Subject: Palletizing cell for the ends of our packing lines

Hello,

We pack food into cartons, and our people still stack them by hand. We want a movable palletizing cell with a 20 kg collaborative arm, a vacuum gripper, a short roller conveyor and safety scanners, to build and sell on to our sister plants as well. Plan for 100 cells a year. It is a mid-priced product: it must pay for itself, but it needn't be the cheapest.

Cartons measure 250 x 200 to 400 x 350 mm, are 150 to 300 mm tall and weigh up to 15 kg. The 20 kg counts at the tool flange, gripper included. The flange must follow ISO 9409-1-50-4-M6, so that our other grippers fit. The cell serves two EN 13698-1 pallets, 1200 x 800 mm, in turn, and stacks to 2.0 m including the pallet. We need five cartons a minute, each placed within 3 mm.

Our lines deliver at up to 50 m/min, on rollers 625 mm above the floor, give or take 5 mm. The cell must feed the arm one carton at a time, always in the same corner.

There is room for 3.3 x 3.5 m, pallets included. The cell should weigh less than 600 kg. We move it with a hand pallet truck whose forks are 560 mm wide overall, 1150 mm long and 85 mm high when lowered.

There will be no fence. The cell has to stop when somebody comes close, in line with ISO 10218. No moving stop or flap may press a hand with more than 140 N (ISO/TS 15066).

We have 230 V single phase at 16 A, and air at 6 bar. Normal running should take about 550 W. The halls are dusty, sometimes splashed, and reach 40 °C; the arm should be IP54.

Regards,
Packing Engineering

**Design reasoning**

**Where the arm has to reach**

The pallets decide the geometry. With their long sides along the base they begin 446 mm from the column's axis. The smallest carton in the outer corner then has its centre at (475, 1146), which is 1240 mm out. With the short sides to the base, the outer row would lie beyond 1500 mm, so that layout is dropped.

The hand hangs plumb while stacking. From wrist centre to cup lips it measures 121 + 133 = 254 mm. The wrist therefore works from about 550 mm (first layer) to 2304 mm (top of a 2.0 m stack, plus 50 mm of lift). A shoulder near the middle, at 1435 mm, serves both ends from a fixed column. With 845 mm from shoulder to elbow and 715 mm to the wrist, the reach at the top is √(1560² − 869²) = 1295 mm. A shoulder 300 mm lower would leave 1033 mm and miss the corner. A lifting column would allow a shorter arm, but costs a seventh axis. The outer row of each layer goes down first.

**What each joint carries**

The joints are sized for a level arm with 20 kg at the flange. The load gives 20 × 9.81 × 1.681 = 330 N m at the shoulder, and the arm's own weight adds about 355 N m by estimate: 685 in all. The elbow holds about 255 N m. Axes 4 and 5 hold about 72 N m with the hand level and a full load in the gripper.

Each joint has a frameless motor and a hollow strain wave gear. Lasting torque is motor torque × ratio × 0.65:

- Axis 1: 6.9 × 120 gives 538 N m. It carries no weight. Load and arm have roughly 100 kg m² of inertia, so it reaches 100°/s in about a third of a second.
- Axis 2: 6.9 × 160 gives 718 N m against 685; peak 1147.
- Axis 3: 2.7 × 160 gives 281 N m against 255; peak 484.
- Axes 4 and 5: 1.25 × 100 gives 81 N m against 72; peak 187.
- Axis 6: 27 N m; it turns the carton about a plumb line.

A spring balancer would relieve axis 2, but it is one more mechanism to fit and service. The size 45 gear bears 819 N m lasting, so the motor carries the weight alone. Motor speeds give at least 80°/s at axis 2, 100 at axes 1 and 3, and 180 at the wrist. Power-off brakes hold 7 × 160 = 1120 N m at axis 2, 480 at axis 3 and 120 at axis 5.

**One drive in four sizes**

A drive is a cartridge that enters its housing from the output side: crossed roller bearing, torque sensor, gear, motor, brake, encoders, driver board. Flexspline and circular spline are meshed first, in sight; the motor then brings the wave generator in. Cases, shields and carriers are turned 6061, output flanges 7075, and sensors and rotor shafts 42CrMo4. A ground steel tube through the middle keeps the cables off the rotor.

The large boards make about 31 W at 40 A. At axes 1 and 2 a sink leads this into the casting; at 0.7 + 0.9 K/W the transistors run about 50 K above it.

**Links: cast where hollow, turned where straight**

The foot, shoulder, forearm and five T-shaped housings are A356. A hundred sets a year don't pay for dies, and milling hollow housings from solid would waste most of the metal, so they are sand cast round one core and machined mainly at ends and seats. The upper arm is a 6061 tube, Ø116 outside and Ø104 inside. Even 685 N m stresses it less than 20 MPa through its screw holes. Links join by a close spigot and radial screws under a rubber band. The housings' caps are printed PA12, on foam gaskets.

**Column and base**

The column is two folded halves of 8 mm S235, welded to a 214 mm square. Stiffness sets its size: 685 N m tilts it by 0.07 mrad, or 0.1 mm at the wrist, openings ignored. Its seat is milled after welding, because welding would warp a finished one.

Two box beams, 150 x 120 x 6, leave a fork tunnel 580 wide and 88 high. A 20 mm bed between them carries the column. Two 16 mm pads under it end level with the end plates, so the forks bear on both at once; without the pads the base would ride about 1° out of level. The feet stand 365 mm to each side, so about 400 kg gives 1430 N m against tipping: twice the static 685. A hard stop may bring 1500 N m to the column's foot, so four floor tabs take anchors.

**One carton at a time, in one corner**

Rollers set square would need a pusher to align cartons. Rollers skewed by 15° do it themselves: a 200 mm carton arriving in the middle drifts the 145 mm to the guide in 540 mm of travel. One 24 V motor roller drives the other thirteen long skewed rollers through round belts; four short ones only fill the corners.

A gate holds back the next carton. A 15 kg carton at 50 m/min brings 5 J; the buffer takes it over some 5 mm, with about 1 kN on average and up to twice that at the peak. Two Ø20 rods in 100 mm bushes bear this, and the twin-rod cylinder only raises and lowers the gate, through rubber. Frames, gate and legs are laser-cut or sawn S235.

**Holding the carton**

Four Ø75 cups at an assumed 60 kPa pull 4 × 265 = 1060 N, seven times the weight of 15 kg. The cups slide in slots, down to a 151 x 94 mm pattern for small cartons. The vacuum valve is open without current, and the ejector has a non-return valve, so a power cut drops nothing.

**Stops, cables and air**

The emergency stop cuts all eight drives. A scanner halts the arm under power and cuts rollers and gate. The arm's 48 V bus and CAN run inside, from board to board, with a 4 mm air hose beside them. At axes 5 and 6 the runs are too short to twist a whole turn, so the cables lie in coils of four turns; the hose is coiled at axis 5 and ends in a swivel at axis 6.

Gears, motors, bearings, brakes, encoders, seals, rollers, valves, scanners, screen, arm controller and switchgear are bought.

**Building and servicing it**

Base, deck and column come first, then the electrical plate, and the cabinet slides round the column. The arm is built, wired and closed on a stand, hoisted onto two pins and held by four M10. Its plug is reached through the column's hand holes. Gripper, conveyor and scanners follow. Side panels unhook after a quarter turn, and the gripper comes off with four screws, one plug and one hose.

**Check against the brief**

- Payload 20 kg: not shown yet. Standing still, 718 against 685 N m leaves 5% at axis 2, but the arm's weight is estimated and the 0.65 assumed; both are to be measured. With arm and hand all level and the load out in the gripper, axes 2 and 3 need about 730 and 300 N m, over their lasting ratings but under their peaks. Stacking doesn't use that pose.
- Stack 2.0 m on both pallets: reach met, 1295 mm against 1240. At the top the upper arm passes close over the layer below. In one outer corner of each pallet its tube, 235 mm beside the arm's plane, would hit it: the tube's middle crosses the pallet's inner edge at about 1860 mm, and low cartons reach 1850. There the arm must lean over its back; these paths are to be worked out, then tested.
- Flange: met, four M6 on a 50 mm circle, a 31.5 mm recess and a 6 mm pin. The pin stands 5 mm out; whether your other grippers have its hole is to be asked.
- Five cartons a minute, 3 mm placing: to be tested.
- Infeed height: met, 623 mm within 620 to 630. From a line at 620 the cartons must climb 3 mm, which is to be tried. It can't usefully be adjusted.
- One carton at a time, in the same corner: missed for some small cartons, else to be tested. A 200 mm carton that arrives along the far guide would need 1080 mm of travel, more than the skewed bed has. The far guide must stand further in, with a flared mouth and a shorter gate blade on the same rods; how far is to be worked out, and whether the largest cartons still pass is to be tested.
- Floor space: met, 2.96 x 3.12 m over the scanners, of 3.3 x 3.5.
- Mass: met, 500 kg by estimate against 600.
- Pallet truck: met by size; the balance on the forks is to be tested. The forks fit under the base, with 10 mm beside them and 3 mm above. The conveyor comes off first: its leads part at three plugs and its air hoses at two unions, and the earth lead comes off its stud. The ends that stay on the base must be laid up on the deck and tied, or they hang before the forks' lanes and could be caught. The forks then enter from that end, and bear on the end plate and on the pads, at 124 − 20 − 16 = 88 mm. The leads to the side scanners and pallet sensors cross the forks' lanes at 99 − 3 = 96 mm, 8 mm clear; at 90 mm they could be caught. The arm must be turned toward the conveyor's end. By estimate the weight then lies about 100 mm inside the pads' front ends; with the arm stretched over the cabinet, the base could tip off them.
- Gate force: met at 1.3 bar, downward with 98 + 22 = 120 N and upward with 128 − 22 = 106 N. At 1.6 bar the gate would come down with 121 + 22 = 143 N, 3 N too much, so its regulator is locked at 1.3; 0.2 bar too much would still leave 135. Both forces are to be measured, and whether the gate still drops past a leaning carton is to be tested.
- Stopping for people, ISO 10218: scanners and stop circuits are in place; distances and contact forces to be tested.
- 6 bar: enough for the gate. The ejector needs 3.5 bar; what the 4 mm hose leaves of the 6 is to be measured.
- 230 V at 16 A: met for lasting load, 48 V × 45 A = 2.2 kW for the arm and 0.24 for the 24 V supply. At the peak, 48 × 80 = 3.8 kW and 0.24 make 4.1 before losses, over the 3.7 kW of the mains, but for moments only, which a C16 breaker bears without tripping; to be tested.
- 550 W, IP54 and 40 °C: to be tested. The cabinet's louvres have no filters against dust and splashes; these must be added, and the cooling worked out with them.
- Price: not costed.

**Open points, not yet in the model that follows**

- This holds up release: the far guide, with its mouth and the gate's blade; the cabinet's filters.

design.py (build123d, millimetres) builds the pieces and their assembly, and ends with product, the parts list, where each made piece names the folder of its shop programs. Its other words: bodies: what moves as one, the first standing still; joins: how the copies of a body hold; joints: a tree, each at 0 in the pose drawn; stops: copies that meet at the end of a range; couples: gears, screws, belts and cables; cables: drawn only; order: each copy with the way it comes from, and how far; show: about six seconds of the product at work; beside: lies by the product; yearly: how many are made in a year; spec: the ratings, loads, sizes and flows of such a product; drives: what moves each axis; tools: tool points with their payload. Part 1 of 6:

FILE: design.py
"""Palletizing cell: a six-axis 20 kg collaborative arm on a cabinet base, with vacuum gripper, roller conveyor and scanners."""
import contextlib
import functools
import math
from collections import namedtuple
from types import SimpleNamespace as Sizes

from build123d import *


# ---------------------------------------------------------------- arm: axes and pose
MOUNT_Z = 1090  # mounting face above the floor
SHOULDER_Z, UPPER_ARM, FOREARM, HAND = 345, 845, 715, 121  # axis 2 above that face; axis 2 to 3; 3 to 5; 5 to the tool face
HEADING, ELEVATION = 35, 9  # axis 1 from -y toward +x; upper arm above level; forearm and hand hang plumb
TUBE_SIDE, WRIST_SIDE = 235, 190  # how far the upper arm and the forearm's lower end lie beside the arm's plane
SEAM_1, SEAM_2, SEAM_3, SEAM_4, SEAM_5, SEAM_6 = 222, 120, 128, 72, 101, 55  # each drive's face, from the mounting face or the axis it crosses
GAP = 1  # between two links
FIT, CLOSE = 0.04, 0.01  # play of a plain pilot or a bonded seat, and of the pilots that centre a gear and the seats of sliding rings
SPIGOT_PLAY = 0.04  # of a link's spigot and of the upper arm's tube (H7/g6), which their screws draw shut; all come off the shaft
TIGHT, PRESS, REGISTER_PRESS = 0.012, 0.03, 0.06  # interference of a bearing's seat, of a cable tube in its flange, and of the thin spigot that centres an output bearing
SEAT_PLAY = 0.06  # a housing's bore over its output bearing
EDGE_BREAK = 0.3  # the cut edges of large sheet pieces are brushed off before bending and coating, and small pieces are tumbled
STOCK, PRINT, CORE_EDGE = 3, 30, 2.2  # machining stock on castings; length of a core print; chamfer on a core's edges

# ---------------------------------------------------------------- drives, named by gear size; z = 0 is the housing's face, the output looks up
# screws: (thread, count, circle), and pins likewise; bearing: (bore, between the rings, outside, width); spline: (outside, width, pitch diameter, register); case: (outside at the gear, at the motor)
# cup: (length to the spline, boss, its bore, its thickness); motor: (outside, stack, stator bore, rotor bore, end winding, rim)
# ball: (bore, outside, width); sensor: (outside of its wall, wall, floor, flange, its thickness); flange: (outside, dish, web, rim above the gap)
# hub, flat: diameter of the rotor shaft's ends, and depth of the flats that drive wave generator, brake and encoder
# clip: DIN 471 circlip (thickness, groove, its width, shaft beyond it); seals: width of the inner ones, and the outside of those in case, wave generator and sensor
# winding: (N m, rpm, A) at 48 V, the two large motors connected in delta; lead: (hole, radius) of the motor's lead
# Output bearings, seals, brakes, encoders and the wave generators' hubs are made to order in these sizes.
# The flexspline's screws are of class 12.9, on dry faces: by friction they hold 1750, 560, 230 and 70 N m, without play. The sensor's nose alone centres it.
# Its four pins are pressed into the sensor and have room in the cup, so any cup goes on any sensor; should a crash slip the faces, they bear 750, 350, 150 and 45 N m more.
PIN_ROOM = 0.2
GEARS = ((120, 806, 1070), (160, 819, 1147), (160, 281, 484), (100, 140, 204), (100, 140, 204), (100, 51, 70))  # axes 1 to 6: ratio, lasting and peak N m
EFFICIENCY, OVERLOAD = 0.65, 2.3  # of a gear with its seals; a driver's peak current over the motor's rated one
BOARD_T, READER_T, BOARD_POST, ENCODER_GAP = 1.6, 4, 6, 0.5
REGISTER, PRELOAD_GAP, TUBE_COLLAR = 2, 1, (3, 2)  # height of the spigot that centres the output bearing; room for the wave washer; a cable tube's collar: oversize, height
SET_SCREW = (3, 4)
CARRIER_T, CASE_T, SPLINE_REGISTER, TIE_GRIP = 2, 5, 1.5, 4.5  # flanges of spline carrier and drive case; height of the circular spline's register; how far the two screws that tie a drive together enter its case
GRIND = 0.1  # stock a side
# notches: (width, depth, angle) for the air hose and for the bus; core: one core of the bus that feeds the board
# sockets: angle, radius, and height toward the motor or, negative, toward the cap; all those of the bus look at the cap
LARGE_BOARD = Sizes(name="Large driver board", d=100, hole=33, circle=92, notches=((6, 10, 33), (13, 8, 322)), core=4.1,
                    sockets={"motor": (95, 44.5, 11), "brake": (146, 45, 4), "encoder": (172, 45, 4), "gauge": (262, 45, -4), "tube": (208, 38, -8), "boss": (287, 35, -8), "fused": (338, 33, -8)})
SMALL_BOARD = Sizes(name="Small driver board", d=64, hole=16, circle=56, notches=((6, 6, 48), (11, 6.5, 289)), core=3.2,
                    sockets={"motor": (88, 27.5, 11), "brake": (144, 27.5, 4), "encoder": (171, 26.5, 4), "gauge": (262, 26, -4), "tube": (212, 27, -8), "boss": (333, 27, -8)})
# The large board's six transistors are cooled through their tops. At 40 A they make about 31 W, which at axes 1 and 2 a sink leads into the casting: 0.7 K/W through the pad and 0.9 through the sink,
# so they run about 50 K over it. The board of axis 6 is cooled by its faces alone.
POWER_STAGE = Sizes(pitch=12.5, rows=(23, 30.6), body=(5, 6, 1))
SINK = Sizes(width=38, boss=(19, 35), foot=(62, 75), face=-195, top=-222, bridge=3.9, pad=(1.5, 1), screws=(4, 10, 69))  # boss, foot: from the axis; bridge: over the board; pad: free and fitted; screws: thread, x, y
# At axes 3 to 5 the sink's leg stands on the end shield, and its bar lies on a pad against the board's back, behind the transistors
BACK_SINK = Sizes(t=4.5, corner=2.5, root=3, thread=3, hole=3.2, pitch=7, length=30)  # t: of the bar, and the depth of the screws' pockets; root: radius between bar and leg; hole: close, so the bar keeps off the encoder
# leg, bar: from and to in x and in y; rib: x and y from which the bar is thick; slant: y at which the bar's slanted end meets the leg's side; pad: its free width
BACK_SINKS = {32: Sizes(leg=(8, 23, 35.5, 44.5), bar=(-17, 17, 25, 37), rib=(-11, 29.5), slant=35.5, pad=9),
              25: Sizes(leg=(8.5, 17.5, 23.5, 38.5), bar=(-10, 9, 18, 23.5), rib=(-6, 20), slant=24.5, pad=4)}
D45 = Sizes(size=45, seal=7, hub=38, flat=1.2, clip=(1.75, 36, 1.85, 3), seals=(4, 55, 52, 37), bearing=(80, 136, 188, 22), outer=(6, 12, 175), inner=(8, 12, 98), case=(163, 131),
            spline=(155, 19, 114.3, 124), spline_screws=(8, 12, 140), cup=(31, 72, 38, 8), cup_screws=(12, 8, 54), cup_pins=(5, 4, 64), sensor=(72, 2.5, 12, 114, 5),
            flange=(160, 124, 10, 18), radial=(6, 12), dowel=5, motor=(115, 40, 87, 72, 6.5, 2.8), ball=(40, 52, 7), ball_type=6808, shaft_bore=32, tube=(30, 26),
            shield=(4, 4, 123), brake=(82, 19, 72), lead=(10, 47), board=LARGE_BOARD, winding=(6.9, 2150, 40), brake_torque=7,
            grams=Sizes(outer=2200, inner=1550, spline=1050, cup=480, wave=730, stack=1040, windings=340, encoders=(80, 44), rotor=560, brake=520, disc=70, seal=45))
D32 = Sizes(size=32, seal=6, hub=28, flat=1, clip=(1.5, 26.6, 1.6, 2.1), seals=(4, 45, 40, 26), bearing=(56, 98, 138, 18), outer=(5, 8, 127), inner=(6, 12, 70), case=(117, 99),
            spline=(110, 14, 81.3, 89), spline_screws=(5, 12, 100), cup=(24, 52, 26, 6), cup_screws=(8, 8, 40), cup_pins=(4, 4, 46), sensor=(54, 2, 10, 82, 4),
            flange=(114, 86, 8, 16), radial=(5, 10), dowel=5, motor=(85, 26, 63, 51, 5.5, 2.2), ball=(30, 42, 7), ball_type=6806, shaft_bore=22, tube=(20, 17),
            shield=(3, 4, 92), brake=(70, 14, 60), lead=(6, 38.5), board=LARGE_BOARD, winding=(2.7, 2770, 20), brake_torque=3,
            grams=Sizes(outer=990, inner=670, spline=420, cup=180, wave=305, stack=385, windings=130, encoders=(58, 55), rotor=212, brake=280, disc=50, seal=28))
D25 = Sizes(size=25, seal=5, hub=19, flat=0.7, clip=(1.2, 18, 1.3, 1.5), seals=(3, 35, 28, 20), bearing=(44, 78, 108, 15), outer=(4, 8, 100), inner=(5, 12, 56), case=(91, 83),
            spline=(85, 10, 63.5, 68), spline_screws=(4, 12, 75), cup=(22, 40, 20, 5), cup_screws=(6, 8, 30), cup_pins=(3, 4, 35), sensor=(40, 1.5, 7, 67, 3),
            flange=(90, 68, 7, 14), radial=(4, 12), dowel=4, motor=(70, 18, 51, 40, 5, 2), ball=(20, 32, 7), ball_type=6804, shaft_bore=15.5, tube=(14, 12),
            shield=(3, 4, 76.5), brake=(48, 14, 41), lead=(5, 30), board=SMALL_BOARD, winding=(1.25, 3000, 10), brake_torque=1.2,
            grams=Sizes(outer=490, inner=360, spline=190, cup=90, wave=150, stack=205, windings=70, encoders=(23, 29), rotor=120, brake=140, disc=20, seal=15))
D17 = Sizes(size=17, seal=4, hub=16, flat=0.5, clip=(1, 15.2, 1.1, 1.2), seals=(3, 28, 24, 16), bearing=(31, 56, 79, 12), outer=(3, 6, 72), inner=(4, 6, 40), case=(65, 63),
            spline=(60, 6.5, 43.2, 47), spline_screws=(3, 8, 54), cup=(21, 29, 15, 4), cup_screws=(4, 8, 21), cup_pins=(2, 4, 25), sensor=(29, 1.2, 6, 49, 3),
            flange=(63, 48, 6, 12), radial=(3, 10), dowel=3, motor=(50, 14, 35, 26, 4, 1.6), ball=(17, 26, 5), ball_type=6803, shaft_bore=13, tube=(12, 10),
            shield=(3, 4, 56.5), brake=(39, 14, 33), lead=(4, 21.8), board=SMALL_BOARD, winding=(0.42, 3800, 4.4), brake_torque=0.6,
            grams=Sizes(outer=215, inner=150, spline=65, cup=30, wave=58, stack=86, windings=26, encoders=(12, 17), rotor=49, brake=85, disc=12, seal=8))
DRIVE_SIZES = (D45, D32, D25, D17)
WRIST_AMPS = math.ceil(2 * D25.winding[2] + D17.winding[2] + 3 * 0.4 + 0.5)  # its three motors at their rating, their brakes and the tool: within the 30 A of fuse, plugs and cores
for d in DRIVE_SIZES:  # the stack from the output inward
    d.z_bearing = -(d.seal + 1 + d.outer[0])
    d.z_case = d.z_bearing - d.bearing[3]
    d.z_seat = d.z_case - CARRIER_T - CASE_T
    d.z_cup = d.z_case - 2
    d.z_spline = d.z_cup - d.cup[0] - d.spline[1]
    d.z_seal = d.z_spline - 1 - d.seals[0]
    d.z_front = d.z_seal - 0.5 - d.ball[2]
    d.z_wall = d.z_front - PRELOAD_GAP - 1.5
    d.z_stack = d.z_wall - d.motor[4] - 1.5
    d.z_shield = d.z_stack - d.motor[1] - d.motor[4] - 3.5
    d.z_brake = d.z_shield - d.ball[2] - 2
    d.z_reader = d.z_brake - d.brake[1] - 6
    d.z_board = d.z_reader - READER_T - BOARD_POST
    d.z_web = d.z_bearing + d.sensor[4] + d.flange[2]
    d.z_rim = GAP + d.flange[3]
    d.z_clip = d.z_spline + d.spline[1]
    d.z_nose = d.z_clip + d.clip[2] + d.clip[3]
    d.z_back = d.z_brake - d.brake[1]
    d.pilot = 3 * d.outer[0] + 3  # length of the housing's bore round the case
# The shoulder's motor bears the whole weight of arm and load, without a spring compensator

# ---------------------------------------------------------------- arm: skin
# A neck takes a close spigot; radial screws, sunk in wells down to it, clamp it under a rubber band. bore, depth: the socket; outside, width: the band
BAND_T, BAND_PLAY, BAND_GRIP = 2, 0.2, 0.9  # depth of a band's seat, its play at each edge, and how far it is stretched a side
TUBE_D, TUBE_BORE, TUBE_DEPTH = 116, 104, 50


def neck(drive, outside):
    return Sizes(bore=drive.flange[0], depth=drive.flange[3], outside=outside, width=drive.flange[3], screws=drive.radial, dowel=drive.dowel,
                 inside=drive.flange[1], opening=drive.flange[0] - 22)


NECK_200, NECK_146, NECK_126, NECK_115, NECK_85 = neck(D45, 200), neck(D32, 146), neck(D25, 126), neck(D25, 115), neck(D17, 85)
NECK_TUBE = Sizes(bore=TUBE_D, depth=TUBE_DEPTH, outside=132, width=18, screws=(6, 16), dowel=0, inside=TUBE_BORE, opening=TUBE_BORE)  # its screws lie under the band

# T-shaped housings, in their drive's frame. skin: (radius, z) from the face to the cap; boss: (x, half width, half height) about z = -boss_z
# opening: the bore under the cap; cap: (radius, height) from its rim, its top's height and tilt, and the top edge's radius
WALL, CAP_WALL, BLEND, LONG_CAP_BORE = 6, 2.5, 4, 157
COLLAR_SEAM = 2  # depth of the V-shaped seam round the collar at each end of the upper arm's tube
GASKET_T, GASKET_FITTED, CAP_LAND = 2, 1.3, 2  # foam, free and in its recess; the rim on which a cap bears
CAP_WELL = Sizes(seat=4, width=6.2, reach=10, height=70)  # a cap screw's well is open to the outside from its seat upward, so it leaves no feather edge, and drains
UPPER_HOUSING = Sizes(drive=D45, skin=[(100, 0), (103, -55), (104, -115), (101, -160), (93, -195)], opening=126, boss_z=TUBE_SIDE - SEAM_2, neck=NECK_TUBE,
                      boss=[(30, 94, 72), (140, 78, 78), (166, 66, 66)], reach=184, cap=[(93, 0), (85.5, 22), (72, 52)], top=(48, 0, 12), cap_circle=172)
ELBOW_HOUSING = Sizes(drive=D32, skin=[(73, 0), (75, -50), (75, -107), (71, -148), (60.5, -172)], opening=102, boss_z=TUBE_SIDE - SEAM_3, neck=NECK_TUBE,
                      boss=[(20, 66, 56), (106, 75, 75), (132, 66, 66)], reach=150, cap=[(60.5, 0), (55.5, 9), (47, 20), (30, 35)], top=(31, 0, 14), cap_circle=110)
ROLL_HOUSING = Sizes(drive=D25, skin=[(63, 0), (68, -35), (70, -72), (67, -110), (58, -146)], opening=94, boss_z=SEAM_4, neck=NECK_146,
                     boss=[(14, 62, 60), (SEAM_3 - GAP - 16, 73, 73)], reach=SEAM_3 - GAP, cap=[(58, 0), (49, 22), (34, 50)], top=(31, 10, 10), cap_circle=102)
WRIST_HOUSING = Sizes(drive=D25, skin=[(58.5, 0), (65, -40), (68, -85), (63, -125), (51, -156)], opening=82, boss_z=WRIST_SIDE - SEAM_5, neck=NECK_126,
                      boss=[(22, 59, 55), (86, 63, 63)], reach=100, cap=[(50.5, 0), (42, 14), (27, 32)], top=(27, 0, 12), cap_circle=90)
HAND_HOUSING = Sizes(drive=D17, skin=[(43, 0), (45.5, -28), (47, -55), (46, -82), (43.5, -108)], opening=70, boss_z=SEAM_6, neck=NECK_115,
                     boss=[(12, 42, 42), (SEAM_5 - GAP - 14, 57.5, 57.5)], reach=SEAM_5 - GAP, cap=[(43.5, 0), (38, 32), (26, 72)], top=(60, 10, 10), cap_circle=77)
FOOT = Sizes(drive=D45, skin=[(100, 0), (99, -60), (100, -118), (108, -158), (120, -200)], room=[(90, -75), (90, -110), (86, -150)], bolts=(10, 4, 216),
             clock=-13, recess=(52, 26, 18, 92, 94), dowels=(8, 216), ledge=(126, 173, 10),  # recess: width below and above, floor, top, radius of its back; ledge, for the heat sink: opening, outside, thickness
             facet=(54, 28, 12, 44, 111), facet_at=135)  # the shallow recess between two bolts, likewise
# The foot's cap hangs into the column and carries the arm's connectors. seat: its recess in the foot; socket: angle, radius, thread; plug: how far that hangs down
FOOT_CAP = Sizes(seat=(190, 4.5), flange=4, outside=165, floor=-254, t=3, screws=(3, 4, 181), socket=(103, 40, 32), plug=70)
# Shoulder: rings (radius, height, tilt) up to the slanted top, and the neck toward axis 2; recess: diameter and depth of the gasket's seat
SHOULDER = Sizes(axis=SHOULDER_Z - SEAM_1 - GAP, rings=[(100, -STOCK, 0), (100.5, 55, 0), (101, 110, 0), (97, 155, 6), (85, 196, 14), (71, 222, 20)], opening=104, recess=(124, 1.45),
                 boss=[(24, 91, 87), (75, 98, 97), (SEAM_2 - GAP + STOCK, 100.5, 100.5)], reach=SEAM_2 - GAP, screws=(3, 3, 114))
SHOULDER_PLUG = Sizes(d=50, z=80, seat=96, bore=42, lip=4)  # the round cover in the shoulder's back; seat: from the axis
LIGHT_RING = (140, 124, 100, 7)  # outside below and above, bore, height
LID = (122, 3, 9)  # diameter, rim, crown
# Forearm: rings (radius, depth below axis 3, offset to the side); a cone leads to the wrist housing
FOREARM_RINGS = [(63, SEAM_4 + GAP + 14, 0), (59.5, 138, 3), (55, 193, 10), (51, 248, 22), (47.5, 303, 45), (45, 358, 78), (42.5, 413, 116), (40, 468, 153), (38, 523, 180), (37.5, 578, WRIST_SIDE)]
FOREARM_WALL, FOREARM_CONE = 5, (46, 582, 609)  # the cone's upper radius, and its two depths
TOOL_HOUSING_L, TOOL_FLOOR = 42, 6
TOOL_MODULE, SOCKET_AT, UNION_AT = (48, 18, 6), 90, 135  # the tool's 24 V supply; degrees round the housing of its socket and of the air union
HOSE_D, HOSE_UNION = 4, (9, 26)  # the arm's air hose; diameter and length of the unions that part it in each link
SWIVEL = Sizes(d=10, mouth=12, outlet=27, reach=11, stud=(5, 4))  # the hose of axis 6 ends in a rotary elbow on the axis, and so doesn't twist
TOOL_FLANGE = Sizes(d=63, recess=31.5, screws=(6, 4, 50), pin=6, fixing=(5, 4, 40), pilot=26)  # ISO 9409-1-50-4-M6

# ---------------------------------------------------------------- gripper, downward from the tool face
ADAPTER, WAIST = ((60, 29), (68, 28)), (40, 8)  # (diameter, length) of its two steps, and of the waist at the end of the first
MANIFOLD = (70, 24)  # diameter, height
PLATE_T, ARM_W, PLATE_HUB = 6, 36, 96
CUP_X, CUP_Y, CUP_D, CUP_H, STEM_SLOT = 142, 88, 75, 31, 80
PIPE = 9.728  # R 1/8 and Rc 1/8, ISO 7-1: a taper thread, which seals on its flanks
STEM = Sizes(thread=16, length=20, collar=(28, 15), bore=6, port=PIPE)
EJECTOR_AT, SWITCH_AT, TIES_AT = 118, 62, (240, 300)  # degrees round the manifold; two screws tie plate and manifold to the adapter

# ---------------------------------------------------------------- base and column
BASE_X0, BASE_X1, BASE_Y = -956, 712, 440
FOOT_H, BEAM, END_T, DECK_T = 4, (150, 120, 6), 6, 3  # beam: width, height, wall
BEAM_TOP = FOOT_H + BEAM[1]
DECK_Z = BEAM_TOP + DECK_T
TUNNEL_Y, TUNNEL_Z = BASE_Y - BEAM[0], 88
CROSS, CROSS_X = (80, 12), (-880, -480, 600)  # cross members
BED = (400, 20)  # plate under the column
LIFT_PAD = (40, 175)  # bars under that plate, which bear on a pallet truck's forks level with the end plates: width, distance from the middle
TAB, TAB_Y = (52, 50, 42, 20, 4), 390  # width, reach, height at the root and the tip, thickness
DECK_SCREWS = [((BASE_X0 + BASE_X1) / 2 + 254 * k, 407) for k in range(-3, 4)]  # into the beams
INNER_ROW, BED_SCREWS_X = 275, (-120, 120)  # the deck's second row, into the outer cross members and the column's bed
FEET_X = (-890, 640)
LOCATOR, LOCATOR_SCREWS = (1150, 60, 6, 70), (-520, -180, 180, 520)  # pallet locator, which bears on all three blocks of a pallet's side: length, height, thickness, height of its middle
COLUMN, COLUMN_T, COLUMN_R = 214, 8, 12
COLUMN_FOOT, COLUMN_TOP, COLUMN_BOLTS = (320, 15), (262, 19), 140
MOUNT_PAD = Sizes(d=238, high=4, hole=168, plate=20, thread=12.5, washer=(20, 10.5, 2))  # the robot's seat, milled from the plate after welding; its threads end short of the seam
COLUMN_SLOT, COLUMN_WINDOW = (18, 58, 1033), (60, 120, 300)  # width, length, height of the middle
HAND_HOLE = (80, 88, 1019, 20)  # behind each cover, for the arm's plug and hose: likewise, and its corners' radius
COLUMN_COVER, COVER_SCREWS = (110, 104, 1.5, 1016), (46, 44)  # the plate round the slot: width, height, thickness, height of its middle; its screws, to the side and up
BEAM_WAY, GUARD_WAY, FRAME_HOLE = 20, 16, 20  # holes for cable grommets
CABLE_X, DECK_WAY = -230, (50, 120, 20)  # where cables drop through the deck; that opening's width, length and corner radius
ACCESS = 11  # a hole that lets an M6 cap screw into a tube, so that it clamps one wall

# ---------------------------------------------------------------- cabinet
CAB_X0, CAB_X1, CAB_Y, CAB_TOP, CAB_CUT = -948, 186, 220, 960, 208
RAIL, RAIL_WALL, SKIN_T = 20, 2, 2
CAB_IN = CAB_Y - RAIL
CAB_BOLTS_X = (CROSS_X[0], CROSS_X[1], 130)
STRIP_Z, BUTTON_Z, PANEL_HOLE = 688, 716, 22.3
BUTTONS = (("White button", 162), ("Green button", 50), ("Blue button", 0), ("Red button", -50), ("Emergency stop", -106), ("White button", -162))
DOME_X, DOME_Y, DOME_D, DOME_H = -668, 128, 48, 42
SCREEN = Sizes(window=(356, 206), body=(388, 240, 36), screws=(374, 226))
DOOR = Sizes(z0=DECK_Z + RAIL + 3, z1=STRIP_Z - 4, y=CAB_IN - 3, flange=(16, 24), pivot=(CAB_X0 + 13, -177), lock=(170, 413), switch=(-116, 585), opens=123)
RIVET_NUT = Sizes(thread=5, d=7, length=11, head=(10, 1), neck=(5.6, 5.5))  # as set; for the door's pivots and the rear panel
LOUVRE, LOUVRE_X, LOUVRE_Z, LOUVRE_PITCH, LOUVRE_ROWS = (56, 12, 6), (-338, -250, -162), 775, 24, 10
SIDE_LOCK, LOCK_HOLE, LUG, PANEL_PLAY, HOOD_DROP = (-300, 912), 19.2, (30, 3), 1.5, 1.5
LUGS = [(x, z) for x, top in ((CAB_X0 + RAIL + 15, 715), (CAB_X1 - RAIL - 15, 905)) for z in (DECK_Z + RAIL + 35, top)]
HOOK, HOOK_X = (60, 22, 10), (-620, -100)  # a side panel hooks over its sill: width, height, drop
TRAY = Sizes(x0=-835, x1=-262, y0=-170, y1=165, top=800, flange=25, rails=((610, 540), (770, 430)), rail_x=-820, fan=(-328, 720))  # electrical plate; rails: (height, length)
POSTS = Sizes(x=(-715, -410), y=196, rows=(535, 693))  # two uprights in the cabinet's far side, to which that plate is screwed
CONTROLLER, CONTROLLER_X, CONTROLLER_Y = (500, 290, 390), -555, -5
# Earth studs, by the two coordinates in their sheet
EARTH = Sizes(plate=(-300, 540), deck=(-185, -120), hood=(-450, 0), door=(-120, 480), side=(-200, 820), rear=(-120, 300), conveyor=(900, 545))
PLUG_AT, REGULATOR_AT, INLET_AT = (110, 630), (110, 345), (-120, 200)  # (y, z) on the rear panel

# ---------------------------------------------------------------- conveyor
CONV_X0, CONV_X1, CONV_IN, CONV_OUT, CONV_Z0, CONV_Z1, CONV_T, CONV_LIP = 650, 1833, 245, 285, 508, 620, 2.5, 18
COVER_T, COVER_X = 1.5, [699 + 217 * k for k in range(6)]
GUIDE_H, GUIDE_W, GUIDE_SLOTS = 50, 36, [1241.5 + 77 * k for k in range(-7, 8)]
ROLLER = Sizes(d=50, length=478, axle=11, z=598, skew=15, pitch=60, first=770, count=14, driven=6, groove=38, belt=4, grooves=205, idlers=(1730, 1790))
SHORT_ROLLERS, ROLLER_LUG = (310, 78), (24, 4)  # lengths of the two that fill the wedge at each end of the skewed bed; width and thickness of the lugs that carry their inner ends
GATE = Sizes(x=1668, length=470, foot=11, blade=22, depth=42, top=668, stroke=50, t=4, beam_z=512, beam=(60, 40, 3), end=(92, 58, 5), rods=60, bar=1.3)  # beam: a tube; end: its end plates; bar: air pressure
# Two rods in long bushes take the cartons' push and blow; the cylinder only lifts, through rubber. bush: outside, length, its top over the beam; flange: width, thickness
GATE_GUIDE = Sizes(y=190, rod=20, bush=(32, 100, 20), flange=(42, 8), screws=(4, 4, 43))
GATE_BUFFER, GATE_GROMMET = (10, 34), 10  # thickness and height of the buffer on the blade; hole for a piston rod's grommet
EYE_Y, EYE_Z, QUEUE_EYE_X = -110, 645, sum(ROLLER.idlers) / 2  # carton sensors: in the end stop, and looking up between the idlers before the gate
SENSOR_TAB = (30, 4, 530)  # width, thickness, height
CYLINDER, PISTON = (32, 110, 92), (25, 12)  # the gate cylinder's body; its bore and rod
LEG, LEG_X, LEG_Y, LEG_LOW, LEG_TOP = (60, 30, 3), (BASE_X1 + 30, 1738), 240, 10, 478  # leg: along x, across, wall; LEG_Y is its inner face
BRACKET_W, HEAD_H, SHOE_H, BRACKET_T = 175, 118, 50, 3
BRACE_Z, BRACE_FOLD = (165, 385), 40
LEG_HOLES, SHOE_Z, TIE_Z = [60 + 45 * k for k in range(10)], 27, 106  # height settings; the shoe's screw; the screws in the base's end plates
LEG_TIES = {-1: TIE_Z + 9, 1: TIE_Z - 9}  # each side's screw from leg to base: at two heights, so that one leg serves both
NUT_BAR = (20, 6, 12)  # in each leg: width, thickness, length beyond its end holes
LEAD_PLUG = (9.5, 40)  # in-line plug of a conveyor lead: diameter, length

# ---------------------------------------------------------------- scanners and what the cell works on
GUARD = Sizes(width=114, height=133, cheek=108, length=172, axis=60, t=4, notch=42, way=30)
OUTRIGGER = Sizes(x=655, z=45, tube=(60, 60, 3), end=1500, flange=(104, 70, 6), bolts=(42, 19), stand=(622, 760, 1366, 97), t=4, scanner=(678, 1386))
PALLET = (1200, 800, 144)
CARTON, SMALL_CARTON, SMALL_CARTON_AT = (372, 328, 246), (330, 250, 207), (876, -110)


# ================================================================ features that many pieces share
PITCH = {3: 0.5, 4: 0.7, 5: 0.8, 6: 1, 8: 1.25, PIPE: 0.907, 10: 1.5, 12: 1, 16: 1.5, 18: 1, 19: 1, 20: 1.5, 22: 1, 25: 1.5, 32: 1.5}
COARSE = {**PITCH, 12: 1.75}  # a screw's M12; sensors and connectors have the fine one
CLEAR = {3: 3.4, 4: 4.5, 5: 5.5, 6: 6.6, 8: 9, 10: 11, 12: 13.5}
CLINCH = {4: (5.4, 7.9, 2), 5: (6.4, 8.7, 2), 6: (8.7, 11, 4)}  # self-clinching nuts: hole, body, height
LENGTHS = (6, 8, 10, 12, 16, 20, 25, 30, 35, 40, 45, 50, 60, 70, 80, 90, 100)  # of stock screws
STUD = (5, 12)  # self-clinching earth stud: thread and hole, length
SUNK = 0.4  # a countersunk head lies this far under a round face
HEAD_ROOM = {3: 5.8, 4: 7.6, 5: 9.2, 8: 14}  # a pocket for a cap screw's head
WELL, LAND = {3: 7, 4: 9.2, 5: 11.5, 6: 14}, 1  # a sunk screw's well, and the wall that is left under its cone
UP = (Align.CENTER, Align.CENTER, Align.MIN)
FLIP = Rot(180, 0, 0)
Bore = namedtuple("Bore", "place d depth tap sink ream well pitch", defaults=(0, 0, 0, 0, 0))  # place: z points out of the work; tap: length of the thread; well: depth of the cone's mouth


def frame(origin, z, x=None):
    return Location(Plane(origin=origin, z_dir=z, x_dir=x) if x else Plane(origin=origin, z_dir=z))


def circle(screws, z, start=0, down=False):
    """Places on a screw circle at height z, looking up or down."""
    _, count, diameter = screws
    return [Rot(0, 0, start + 360 * k / count) * Pos(diameter / 2, 0, z) * (FLIP if down else Pos()) for k in range(count)]


def port(angle, diameter, z):
    """A place on a cylinder, looking outward."""
    return Rot(0, 0, angle) * Pos(diameter / 2, 0, z) * Rot(0, 90, 0)


def spokes(count, diameter, z):
    return [port(360 * (k + 0.5) / count, diameter, z) for k in range(count)]


def tapped(m, length, places):
    return [Bore(p, m, length + 2 * PITCH[m], length) for p in places]


def tapped_through(m, wall, places, pitch=0):
    return [Bore(p, m, wall, wall, pitch=pitch) for p in places]


def clear(m, wall, places):
    return [Bore(p, CLEAR[m], wall) for p in places]


def nut_holes(m, wall, places):
    return [Bore(p, CLINCH[m][0], wall) for p in places]


def stud_hole(wall, place):
    return [Bore(place, STUD[0], wall)]


def countersunk(m, wall, places, under=0):
    return [Bore(p, CLEAR[m], wall, sink=2.24 * m + 2 * under) for p in places]


def reamed(diameter, depth, places):
    return [Bore(p, diameter, depth, ream=diameter) for p in places]


def polar(radius, angle, z):
    return radius * math.cos(math.radians(angle)), radius * math.sin(math.radians(angle)), z


def lane(d, name, size, z):
    """Where a run lies along a drive's cable tube; the cores of the bus are -1, 0 and 1."""
    angle = {-1: 298, 0: 345, 1: 32, "light": 85, "hose": 160, "gauge": 245}[name]
    return polar((d.tube[1] - size) / 2 - 0.3, angle, z)


def section(*corners):
    """Half section for a revolve about z, from corners (radius, z); a third number chamfers the corner."""
    points = []
    for k, corner in enumerate(corners):
        here = Vector(corner[0], 0, corner[1])
        if len(corner) < 3:
            points.append(here)
            continue
        for other in (corners[k - 1], corners[(k + 1) % len(corners)]):
            points.append(here + (Vector(other[0], 0, other[1]) - here).normalized() * corner[2])
    return Face(Wire.make_polygon(points))


def curved(curve, *corners):
    """Half section with a smooth curve through (radius, z), closed by straight lines through the corners."""
    smooth = [Vector(r, 0, z) for r, z in curve]
    rest = [smooth[-1], *(Vector(r, 0, z) for r, z in corners), smooth[0]]
    return Face(Wire([Edge.make_spline(smooth), *(Edge.make_line(a, b) for a, b in zip(rest, rest[1:]))]))


def ring(outside, inside, z0, z1, edge=0):
    extra = (edge,) if edge else ()
    return section((inside / 2, z0, *extra), (outside / 2, z0, *extra), (outside / 2, z1, *extra), (inside / 2, z1, *extra))


def outline(corners, plane=Plane.XY):
    """A flat shape from corners (x, y); a third number rounds the corner."""
    edges, ends = [], []
    for k, corner in enumerate(corners):
        here = Vector(*corner[:2])
        a, b = ((Vector(*o[:2]) - here).normalized() for o in (corners[k - 1], corners[(k + 1) % len(corners)]))
        r, half = corner[2] if len(corner) > 2 else 0, math.radians(a.get_angle(b)) / 2
        ends.append((here + a * (r / math.tan(half)), here + b * (r / math.tan(half))))
        if r:
            edges.append(Edge.make_three_point_arc(ends[-1][0], here + (a + b).normalized() * (r / math.sin(half) - r), ends[-1][1]))
    edges += [Edge.make_line(p[1], q[0]) for p, q in zip(ends, ends[1:] + ends[:1]) if (p[1] - q[0]).length > 1e-6]
    return Face(Wire(edges)).moved(Location(plane))


def rectangle(x0, x1, y0, y1, r=0, plane=Plane.XY):
    return outline([(x0, y0, r), (x1, y0, r), (x1, y1, r), (x0, y1, r)], plane)


def hexagon(flats, plane=Plane.XY, r=0):
    return outline([(flats / math.sqrt(3) * math.cos(k * math.pi / 3), flats / math.sqrt(3) * math.sin(k * math.pi / 3), r) for k in range(6)], plane)


def bent(path, t, plane, r=None):
    """Section of folded sheet: path runs along one face, the metal lies to its left; r is the inside radius."""
    r, points = r or t, [Vector(*p) for p in path]
    ways = [(b - a).normalized() for a, b in zip(points, points[1:])]
    lefts = [Vector(-w.Y, w.X) for w in ways]
    near, far = [path[0]], [tuple(points[0] + lefts[0] * t)[:2]]
    for k, here in enumerate(points[1:-1]):
        turns_left = ways[k].cross(ways[k + 1]).Z > 0
        inner = here + (lefts[k] + lefts[k + 1]) * (t / (1 + lefts[k].dot(lefts[k + 1])))
        near.append((here.X, here.Y, r + t if turns_left else r))
        far.append((inner.X, inner.Y, r if turns_left else r + t))
    return outline([*near, path[-1], tuple(points[-1] + lefts[-1] * t)[:2], *far[::-1]], plane)


def block(x0, x1, y0, y1, z0, z1, r=0, mode=Mode.ADD):
    extrude(rectangle(x0, x1, y0, y1, r, Plane.XY.offset(z0)), z1 - z0, dir=(0, 0, 1), mode=mode)


def brushed(t, maker, *sizes):
    """A piece of sheet, t thick, with the edges of its outline and openings broken."""
    def across(edge):
        return edge.geom_type == GeomType.LINE and abs(edge.length - t) < 0.001

    with BuildPart() as piece:
        add(maker(*sizes))
        cut_faces = [f for f in faces() if any(map(across, f.edges())) and f.area < t * sum(e.length for e in f.edges()) / 2]
        chamfer([e for f in cut_faces for e in f.edges() if not across(e) and not e.is_closed], EDGE_BREAK)
    return piece.part


def window(face, way, depth):
    extrude(face, depth, dir=way, both=True, mode=Mode.SUBTRACT)


def rod(diameter, start, end, mode=Mode.ADD):
    way = Vector(end) - Vector(start)
    add(Solid.make_cylinder(diameter / 2, way.length, Plane(origin=start, z_dir=way)), mode=mode)


def tap_drill(thread, pitch=0):
    return round(thread - (pitch or PITCH[thread]) + 0.001, 1)


@functools.cache
def hole_shape(d, depth, tap, sink, well):
    """Threads stand at the major diameter; a blind one has its core hole below it."""
    mouth = [(sink / 2 + 0.5, 0.5), (d / 2, (d - sink) / 2)] if sink else [(d / 2, 0.5)]
    if well:
        mouth = [(sink / 2, 0.5), (sink / 2, -well), (d / 2, (d - sink) / 2 - well)]
    core = tap_drill(d) / 2 if 0 < tap < depth else 0
    foot = [(d / 2, -tap), (core, -tap), (core, -depth), (0, -depth - 0.6 * core)] if core else [(d / 2, -depth), (0, -depth)]
    return Solid.revolve(section((0, 0.5), *mouth, *foot), 360, Axis.Z)


def drill(holes):
    add([hole_shape(h.d, h.depth, h.tap, h.sink, h.well).moved(h.place) for h in holes], mode=Mode.SUBTRACT)


def moved(place, holes):
    return [h._replace(place=place * h.place) for h in holes]


def threads(holes):
    """The tapped holes of a bought unit, as the product lists them."""
    return [{"male": False, "d": h.d, "pitch": PITCH[h.d], "from": list(h.place.position), "to": list((h.place * Pos(0, 0, -h.tap)).position)} for h in holes if h.tap]


def male(m, z0, z1):
    return [{"male": True, "d": m, "pitch": PITCH[m], "from": [0, 0, z0], "to": [0, 0, z1]}]


# ================================================================ arm: castings
# Each machined end is a frame on its face, z outward, with its bores (diameter, depth), a turned step outside, and the cast radius round it.
End = namedtuple("End", "place bores step radius")


def drive_end(d, radius):
    return End(Pos(), [(d.bearing[2] + SEAT_PLAY, -d.z_seat), (d.case[0], d.pilot - d.z_seat)], None, radius)


def neck_end(n, place):
    return End(place, [(n.bore, n.depth)], (n.outside - 2 * BAND_T, n.width), n.outside / 2)


def drive_holes(d):
    return tapped(d.outer[0], 2 * d.outer[0] + 1.5, circle(d.outer, d.z_seat, 180 / d.outer[1]))


def neck_screws(n):
    return spokes(n.screws[1], n.outside - 2 * BAND_T, -n.width / 2)


def dowel_place(n, z):
    return Pos(n.bore / 2 - n.dowel / 2 - 2, 0, z)


def neck_wall(n):
    return (n.outside - n.bore) / 2 - BAND_T


def well_depth(n):
    m = n.screws[0]
    return neck_wall(n) - LAND - (WELL[m] - CLEAR[m]) / 2


def head_depth(n):
    """How far under the band's seat a neck's screw heads lie."""
    m = n.screws[0]
    return well_depth(n) + (WELL[m] - 2.24 * m) / 2 if n.dowel else SUNK


def neck_holes(n, place):
    m, wall = n.screws[0], neck_wall(n) + 0.5
    if not n.dowel:
        return moved(place, countersunk(m, wall, neck_screws(n), SUNK))
    wells = [Bore(p, CLEAR[m], wall, sink=WELL[m], well=well_depth(n)) for p in neck_screws(n)]
    return moved(place, wells + reamed(n.dowel + CLOSE, n.dowel + 1, [dowel_place(n, -n.depth)]))


def machine(ends):
    """Cuts the stock and core prints away, and leaves each end's face, bores, step and lead-in chamfers."""
    for end in ends:
        corners, z = [], 0
        for k, (diameter, depth) in enumerate(end.bores):
            corners = [(diameter / 2, -depth), (diameter / 2, z, 0.5)] + corners
            z = -depth
        far = end.radius + (1.5 if end.step else 5)
        outside = [(end.step[0] / 2, 0, 0.5), (end.step[0] / 2, -end.step[1]), (far, -end.step[1])] if end.step else [(far, 0)]
        revolve(section((0, z), *corners, *outside, (far, STOCK + PRINT + 5), (0, STOCK + PRINT + 5)).moved(end.place), Axis(end.place), mode=Mode.SUBTRACT)


def ovals(rows, z):
    """Sections across x, (x, half width, half height), about a line at height z."""
    planes = [Plane((x, 0, z), x_dir=(0, 1, 0), z_dir=(1, 0, 0)) for x, _, _ in rows]
    return [Wire([Edge.make_ellipse(w, h, plane) if w > h else Edge.make_circle(w, plane)]) for (_, w, h), plane in zip(rows, planes)]


def boss_frame(h, z):
    return frame((h.reach, 0, z), (1, 0, 0), (0, 0, 1))


def boss_skin(rows, reach, z):
    return Solid.make_loft(ovals([*rows, (reach + STOCK, *rows[-1][1:])], z), ruled=True)


def boss_room(rows, n, reach, z):
    """The boss is thin where it leaves the barrel, and thick round its socket."""
    r, floor, (x0, w0, h0), (x1, w1, _) = n.opening / 2, reach - n.depth - 8, rows[0], rows[1]
    root = max(min(w0, h0) - WALL, 30)
    flare = min(r, root + (w1 - min(w0, h0)) * (floor - x0) / (x1 - x0))
    corners = [(0, x0 + 2), (root, x0 + 2), (flare, floor), (flare, reach + STOCK + PRINT), (0, reach + STOCK + PRINT)]
    return Solid.revolve(section(*corners), 360, Axis.Z).moved(frame((0, 0, z), (1, 0, 0), (0, 1, 0)))


def blend(part, barrel, radius):
    """Rounds the line where a boss meets its barrel."""
    seam = [e for e in part.edges() if e.geom_type == GeomType.BSPLINE and e.length > 20 and barrel.shell().distance_to(e @ 0.37) < 0.01 and abs((e @ 0.37).Y) > 0.01]
    fillet(seam, radius)


def barrel(curve, *corners):
    return Solid.revolve(curved(curve, *corners), 360, Axis.Z).rotate(Axis.Z, 180)


def housing_ends(h):
    r, z = h.skin[-1]
    return [drive_end(h.drive, h.skin[0][0]), neck_end(h.neck, boss_frame(h, -h.boss_z)), End(Pos(0, 0, z) * FLIP, [(h.opening, 10)], None, r)]


def cap_screws(h):
    return circle((3, 3, h.cap_circle), h.skin[-1][1], 60, down=True)


def sink_screws(z):
    _, x, y = SINK.screws
    return [Pos(s * x, y, z) * FLIP for s in (-1, 1)]


def sink_seat_holes():
    return tapped_through(SINK.screws[0], FOOT.ledge[2], sink_screws(SINK.face))


def housing_holes(h):
    return drive_holes(h.drive) + neck_holes(h.neck, boss_frame(h, -h.boss_z)) + tapped(3, 7, cap_screws(h)) + sink_seat_holes() * (h.drive is D45)


def skin_radius(skin, z):
    return next(r0 + (r1 - r0) * (z - z0) / (z1 - z0) for (r0, z0), (r1, z1) in zip(skin, skin[1:]) if z >= z1)


def drive_room(d):
    """The core's outline from its print down to the end of the drive's seat."""
    mouth, seat = d.bearing[2] / 2 - STOCK, d.case[0] / 2 - STOCK
    return [(0, STOCK + PRINT), (mouth, STOCK + PRINT), (mouth, d.z_seat + STOCK, CORE_EDGE), (seat, d.z_seat + STOCK), (seat, d.z_seat - d.pilot + 1)]


def housing_skin(h):
    (r0, _), (r1, z1) = h.skin[0], h.skin[-1]
    body = barrel(h.skin, (r1, z1 - STOCK), (0, z1 - STOCK), (0, STOCK), (r0, STOCK))
    with BuildPart() as skin:
        add(body)
        add(boss_skin(h.boss, h.reach, -h.boss_z))
        blend(skin.part, body, BLEND)
        if h.neck is NECK_TUBE:
            (x, r, _), v = h.boss[1], COLLAR_SEAM
            collar = boss_frame(h, -h.boss_z) * Pos(0, 0, x - h.reach)
            revolve(section((r - v, 0), (r + v, -2 * v), (r + v, 2 * v)).moved(collar), Axis(collar), mode=Mode.SUBTRACT)
    return skin.part


def housing_core(h):
    d, end, throat = h.drive, h.skin[-1][1], h.opening / 2 - 2
    top, low = d.z_seat - d.pilot, end + 10
    wall = [(skin_radius(h.skin, z) - WALL, z) for z in (top - 6, *(z for _, z in h.skin if low + 12 < z < top - 16), low)]
    with BuildPart() as core:
        revolve(section(*drive_room(d), (d.case[0] / 2 + 0.5, top), (*wall[0], CORE_EDGE), *wall[1:-1], (*wall[-1], CORE_EDGE),
                        (h.opening / 2 + 0.5, low), (throat, low - 1), (throat, end - STOCK - PRINT), (0, end - STOCK - PRINT)).rotate(Axis.Z, 180), Axis.Z)
        add(boss_room(h.boss, h.neck, h.reach, -h.boss_z) - Solid.make_cylinder(d.bearing[2] / 2 + 4, 100, Plane.XY.offset(top - 3)))  # the drive's seat runs all round
    return core.part


def make_housing(h):
    with BuildPart() as housing:
        add(housing_skin(h))
        add(housing_core(h), mode=Mode.SUBTRACT)
        machine(housing_ends(h))
        drill(housing_holes(h))
    return housing.part


def make_upper_arm_housing():
    return make_housing(UPPER_HOUSING)


def make_elbow_housing():
    return make_housing(ELBOW_HOUSING)


def make_roll_housing():
    return make_housing(ROLL_HOUSING)


def make_wrist_housing():
    return make_housing(WRIST_HOUSING)


def make_hand_housing():
    return make_housing(HAND_HOUSING)


def foot_ends():
    return [drive_end(D45, FOOT.skin[0][0]), End(Pos(0, 0, -SEAM_1) * FLIP, [FOOT_CAP.seat, (FOOT.ledge[1], SEAM_1 + SINK.face)], None, FOOT.skin[-1][0])]


def foot_bolts():
    return circle(FOOT.bolts, FOOT.recess[2] - SEAM_1)


def foot_dowels(down):
    return circle((0, 2, FOOT.dowels[1]), -SEAM_1, 45, down)


def foot_cap_screws(z):
    return circle(FOOT_CAP.screws, z, 22.5, down=True)


def foot_holes():
    return (drive_holes(D45) + clear(FOOT.bolts[0], FOOT.recess[2], [p * Pos(0, 0, -FOOT.recess[2]) * FLIP for p in foot_bolts()])
            + reamed(FOOT.dowels[0] + 2 * CLOSE, 12, foot_dowels(True)) + sink_seat_holes() + tapped(3, 7, foot_cap_screws(FOOT_CAP.seat[1] - SEAM_1)))


def foot_recess(sizes=FOOT.recess):
    """Corners of a recess, across and up, as seen from outside."""
    wide, narrow, floor, top, _ = sizes
    crown = 12 if sizes is FOOT.recess else 6
    return [(-wide / 2, floor, 6), (wide / 2, floor, 6), (narrow / 2, top, crown), (-narrow / 2, top, crown)]


def foot_skin():
    (r0, _), (r1, _) = FOOT.skin[0], FOOT.skin[-1]
    return Solid.revolve(curved(FOOT.skin, (r1, -SEAM_1 - STOCK), (0, -SEAM_1 - STOCK), (0, STOCK), (r0, STOCK)), 360, Axis.Z).rotate(Axis.Z, 22.5)


def foot_core():
    low, (opening, outside, t) = -SEAM_1 - STOCK - PRINT, FOOT.ledge
    ledge = [(FOOT.room[-1][0], SINK.face + t, CORE_EDGE), (opening / 2, SINK.face + t), (opening / 2, SINK.face - STOCK), (outside / 2 - STOCK, SINK.face - STOCK, CORE_EDGE)]
    return Solid.revolve(section(*drive_room(D45), (D45.case[0] / 2 + 0.5, D45.z_seat - D45.pilot), *FOOT.room, *ledge, (outside / 2 - STOCK, low), (0, low)), 360, Axis.Z)


def make_foot():
    with BuildPart() as foot:
        add(foot_skin())
        add(foot_core(), mode=Mode.SUBTRACT)
        machine(foot_ends())
        for sizes, angle in [*((FOOT.recess, 90 * k) for k in range(FOOT.bolts[1])), (FOOT.facet, FOOT.facet_at)]:
            side = Plane((sizes[4], 0, -SEAM_1), x_dir=(0, 1, 0), z_dir=(1, 0, 0))
            extrude(outline(foot_recess(sizes), side).rotate(Axis.Z, angle), 40, dir=Vector(1, 0, 0).rotate(Axis.Z, angle), mode=Mode.SUBTRACT)
        drill(foot_holes())
    return foot.part

def base_ports():
    """Of the arm's socket and of its air union, on the inside of the cap's floor."""
    (angle, radius, _), floor = FOOT_CAP.socket, FOOT_CAP.floor + FOOT_CAP.t
    return Rot(0, 0, angle) * Pos(radius, 0, floor), Pos(*lane(D45, "hose", HOSE_D, floor))


def make_foot_cap():
    c, (socket, union) = FOOT_CAP, base_ports()
    rim, top, r = c.seat[0] / 2 - 0.3, c.seat[1] - SEAM_1, c.outside / 2
    with BuildPart() as cap:
        revolve(section((r - CAP_WALL, top), (rim, top, 0.4), (rim, top - c.flange), (r, top - c.flange), (r, c.floor, 4), (0, c.floor), (0, c.floor + c.t), (r - CAP_WALL, c.floor + c.t, 3)), Axis.Z)
        drill(countersunk(3, c.flange, foot_cap_screws(top - c.flange)) + [Bore(socket, c.socket[2] + 0.4, c.t), Bore(union, 12.4, c.t)])
    return cap.part


def make_base_socket():
    """Its collar lies on z = 0, inside the cap."""
    r = FOOT_CAP.socket[2] / 2
    return turned((0, -21), (r, -21, 0.8), (r, 0), (r + 3, 0), (r + 3, 3, 0.5), (0, 3))


def make_arm_plug():
    r, end = FOOT_CAP.socket[2] / 2, -FOOT_CAP.plug
    return turned((r, -10), (r + 4, -10, 1), (r + 4, -30, 1), (r, -30), (r, end + 14), (r - 4, end + 10), (r - 4, end, 1), (0, end), (0, -21), (r, -21))


def make_base_union():
    return turned((HOSE_D / 2 + 0.05, -16), (6, -16, 0.5), (6, 0), (7.5, 0), (7.5, 4, 0.5), (HOSE_D / 2 + 0.05, 4))


def make_hose_union():
    r, half = HOSE_UNION[0] / 2, HOSE_UNION[1] / 2
    return turned((HOSE_D / 2 + 0.05, -half), (r, -half, 1), (r, half, 1), (HOSE_D / 2 + 0.05, half))


def shoulder_ring(radius, z, tilt):
    return Wire([Edge.make_circle(radius, Plane(shoulder_plane(z, tilt)))])


def shoulder_plane(z, tilt):
    return Pos(0, 0, z) * Rot(0, -tilt, 0) * Rot(0, 0, 180)


SHOULDER_TOP = shoulder_plane(*SHOULDER.rings[-1][1:])
PLUG_SEAT = frame((-SHOULDER_PLUG.seat, 0, SHOULDER_PLUG.z), (-1, 0, 0), (0, 0, 1))


def shoulder_ends():
    return [neck_end(NECK_200, FLIP), neck_end(NECK_200, boss_frame(SHOULDER, SHOULDER.axis)), End(SHOULDER_TOP, [SHOULDER.recess, (SHOULDER.opening, 10)], None, SHOULDER.rings[-1][0])]


def shoulder_holes():
    return (neck_holes(NECK_200, FLIP) + neck_holes(NECK_200, boss_frame(SHOULDER, SHOULDER.axis))
            + tapped(3, 5.5, [SHOULDER_TOP * p for p in circle(SHOULDER.screws, -SHOULDER.recess[1])]))


def shoulder_body():
    return Solid.make_loft([shoulder_ring(*row) for row in SHOULDER.rings])


def shoulder_skin():
    top, body = SHOULDER.rings[-1][0], shoulder_body()
    with BuildPart() as skin:
        add(body)
        add(Solid.make_loft(ovals(SHOULDER.boss, SHOULDER.axis)))
        blend(skin.part, body, BLEND)
        add(Solid.make_cylinder(top - 1, STOCK + 1, Plane(SHOULDER_TOP * Pos(0, 0, -1))))
    return skin.part


def shoulder_core():
    n, throat = NECK_200, SHOULDER.opening / 2 - 2
    rings = [(r - WALL - 1, z, tilt) for r, z, tilt in SHOULDER.rings[1:-1]]
    with BuildPart() as core:
        add(Solid.make_loft([shoulder_ring(*row) for row in [(rings[0][0] - 2, n.depth + 18, 0), *rings, (SHOULDER.rings[-1][0] - 1, SHOULDER.rings[-1][1] - 11, 18)]]))
        revolve(section((0, -STOCK - PRINT), (n.opening / 2, -STOCK - PRINT), (n.opening / 2, n.depth + 9), (rings[0][0] - 4, n.depth + 19), (0, n.depth + 19)), Axis.Z)
        add(Solid.make_cylinder(throat, 20 + STOCK + PRINT, Plane(SHOULDER_TOP * Pos(0, 0, -20))))
        rod(n.opening, (0, 0, SHOULDER.axis), (SHOULDER.reach + STOCK + PRINT, 0, SHOULDER.axis))
    return core.part


def make_shoulder():
    with BuildPart() as shoulder:
        add(shoulder_skin())
        add(shoulder_core(), mode=Mode.SUBTRACT)
        machine(shoulder_ends())
        drill(shoulder_holes() + [Bore(PLUG_SEAT * Pos(0, 0, 10), SHOULDER_PLUG.d, 10), Bore(PLUG_SEAT, SHOULDER_PLUG.bore, 8)])
    return shoulder.part


def make_shoulder_plug():
    """Its face is flush with the shoulder's skin, and its lip centres it."""
    p = SHOULDER_PLUG
    rim, lip = p.d / 2 - 0.5, p.bore / 2 - 0.3
    with BuildPart() as plug:
        revolve(section((0, 0), (lip - CAP_WALL, 0), (lip - CAP_WALL, -p.lip), (lip, -p.lip, 0.5), (lip, 0), (rim, 0), (rim, 10), (0, 10)).moved(PLUG_SEAT), Axis(PLUG_SEAT))
        add(shoulder_body(), mode=Mode.INTERSECT)
    return plug.part


# The forearm hangs from its face at axis 4: z points up, x to the side.
FOREARM_L = FOREARM - SEAM_4 - GAP - WRIST_HOUSING.reach
FOREARM_END = Pos(WRIST_SIDE, 0, -FOREARM_L) * Rot(0, 180, 0)
SPIGOT_BORE, SPIGOT_RELIEF = 64, 0.3  # the spigot ends short of its socket's floor, so that only the shoulder bears
SPIGOT_L = NECK_126.depth - SPIGOT_RELIEF


def forearm_ring(radius, depth, side):
    return Wire([Edge.make_circle(radius, Plane((side, 0, SEAM_4 + GAP - depth)))])


def forearm_ends():
    n = NECK_126
    return [neck_end(n, Pos()), End(FOREARM_END * Pos(0, 0, SPIGOT_L), [], (n.bore - SPIGOT_PLAY, SPIGOT_L), n.outside / 2)]


def forearm_holes():
    n = NECK_126
    spigot = tapped_through(n.screws[0], (n.bore - SPIGOT_BORE) / 2 + 0.2, spokes(n.screws[1], n.bore, n.width / 2))
    return neck_holes(n, Pos()) + moved(FOREARM_END, spigot + reamed(n.dowel, n.dowel + 2, [dowel_place(n, SPIGOT_L)]))


def forearm_skin():
    n, (top, *_, low), rise = NECK_126, FOREARM_RINGS, FOREARM - WRIST_HOUSING.reach
    small, upper, lower = FOREARM_CONE
    with BuildPart() as skin:
        add(Solid.make_loft([forearm_ring(*row) for row in FOREARM_RINGS]))
        rod(2 * top[0], (0, 0, -n.width), (0, 0, STOCK))
        revolve(section((0, low[1] - rise), (low[0], low[1] - rise), (small, upper - rise), (n.outside / 2, lower - rise), (n.outside / 2, STOCK - 1),
                        (n.bore / 2 + STOCK, 3 * STOCK), (n.bore / 2 + STOCK, SPIGOT_L + STOCK), (0, SPIGOT_L + STOCK)).moved(FOREARM_END), Axis(FOREARM_END))
    return skin.part


def forearm_core():
    n = NECK_126
    rings = [(r - FOREARM_WALL - 0.5, depth, side) for r, depth, side in FOREARM_RINGS[1:-1]]
    throat, first = n.opening / 2, SEAM_4 + GAP + n.depth + 18
    with BuildPart() as core:
        add(Solid.make_loft([forearm_ring(*row) for row in [(rings[0][0] + 2, first, 1), *rings, (SPIGOT_BORE / 2, *FOREARM_RINGS[-1][1:])]]))
        revolve(section((0, STOCK + PRINT), (throat, STOCK + PRINT), (throat, -n.depth - 8), (rings[0][0] - 1, -n.depth - 19), (0, -n.depth - 19)), Axis.Z)
        rod(SPIGOT_BORE, (WRIST_SIDE, 0, SEAM_4 + GAP - FOREARM_RINGS[-1][1]), (WRIST_SIDE, 0, -FOREARM_L - SPIGOT_L - STOCK - PRINT))
    return core.part


def make_forearm():
    with BuildPart() as forearm:
        add(forearm_skin())
        add(forearm_core(), mode=Mode.SUBTRACT)
        machine(forearm_ends())
        drill(forearm_holes())
    return forearm.part


# ================================================================ arm: tube, caps, bands and tool flange
TUBE_L = UPPER_ARM - UPPER_HOUSING.reach - ELBOW_HOUSING.reach + 2 * TUBE_DEPTH


def tube_holes():
    n = NECK_TUBE
    ends = (TUBE_DEPTH - n.width / 2, TUBE_L - TUBE_DEPTH + n.width / 2)
    return tapped_through(n.screws[0], (TUBE_D - TUBE_BORE) / 2 + 0.2, [p for z in ends for p in spokes(n.screws[1], TUBE_D, z)])


def make_upper_arm_tube():
    with BuildPart() as tube:
        revolve(ring(TUBE_D - SPIGOT_PLAY, TUBE_BORE, 0, TUBE_L, 1), Axis.Z)
        drill(tube_holes())
    return tube.part


def dome(rows, top, tilt, edge, base):
    with BuildPart() as body:
        revolve(curved(rows, (0, rows[-1][1]), (0, base), *([(rows[0][0], base)] if base != rows[0][1] else [])), Axis.Z)
        split(bisect_by=Plane(Pos(0, 0, top) * Rot(0, -tilt, 0)), keep=Keep.BOTTOM)
        fillet(body.faces().filter_by(GeomType.PLANE).sort_by(Axis.Z)[-1].edges(), edge)
    return body.part


def cap_bore(h):
    return LONG_CAP_BORE if h is UPPER_HOUSING else h.opening - 3.6


def cap_holes(h):
    return circle((3, 3, h.cap_circle), CAP_WELL.seat, 60)


def make_cap(h):
    """z = 0 is the rim. Its three screws lie in wells"""
    top, tilt, edge = h.top
    slope = (h.cap[0][0] - h.cap[-1][0]) / h.cap[-1][1]
    room = dome([(r - CAP_WALL * math.hypot(1, slope), z) for r, z in h.cap], top - CAP_WALL, tilt, edge - CAP_WALL, -4)
    with BuildPart() as cap:
        add(dome(h.cap, top, tilt, edge, 0))
        revolve(ring(2 * (h.cap[0][0] - CAP_LAND), 10, 0, GASKET_FITTED), Axis.Z, mode=Mode.SUBTRACT)
        if h is not UPPER_HOUSING:  # a lip centres it in the housing
            revolve(section((0, GASKET_FITTED), (0, -3), (h.opening / 2 - 0.3, -3, 0.4), (h.opening / 2 - 0.3, GASKET_FITTED)), Axis.Z)
        add(room & Solid.make_cylinder(cap_bore(h) / 2, 100, Plane.XY.offset(-10)), mode=Mode.SUBTRACT)
        with BuildSketch(*(Plane(p) for p in cap_holes(h))):
            with Locations((CAP_WELL.reach / 2, 0)):
                SlotCenterToCenter(CAP_WELL.reach, CAP_WELL.width)
        extrude(amount=CAP_WELL.height, mode=Mode.SUBTRACT)
        drill(clear(3, CAP_WELL.seat, cap_holes(h)))
    return cap.part
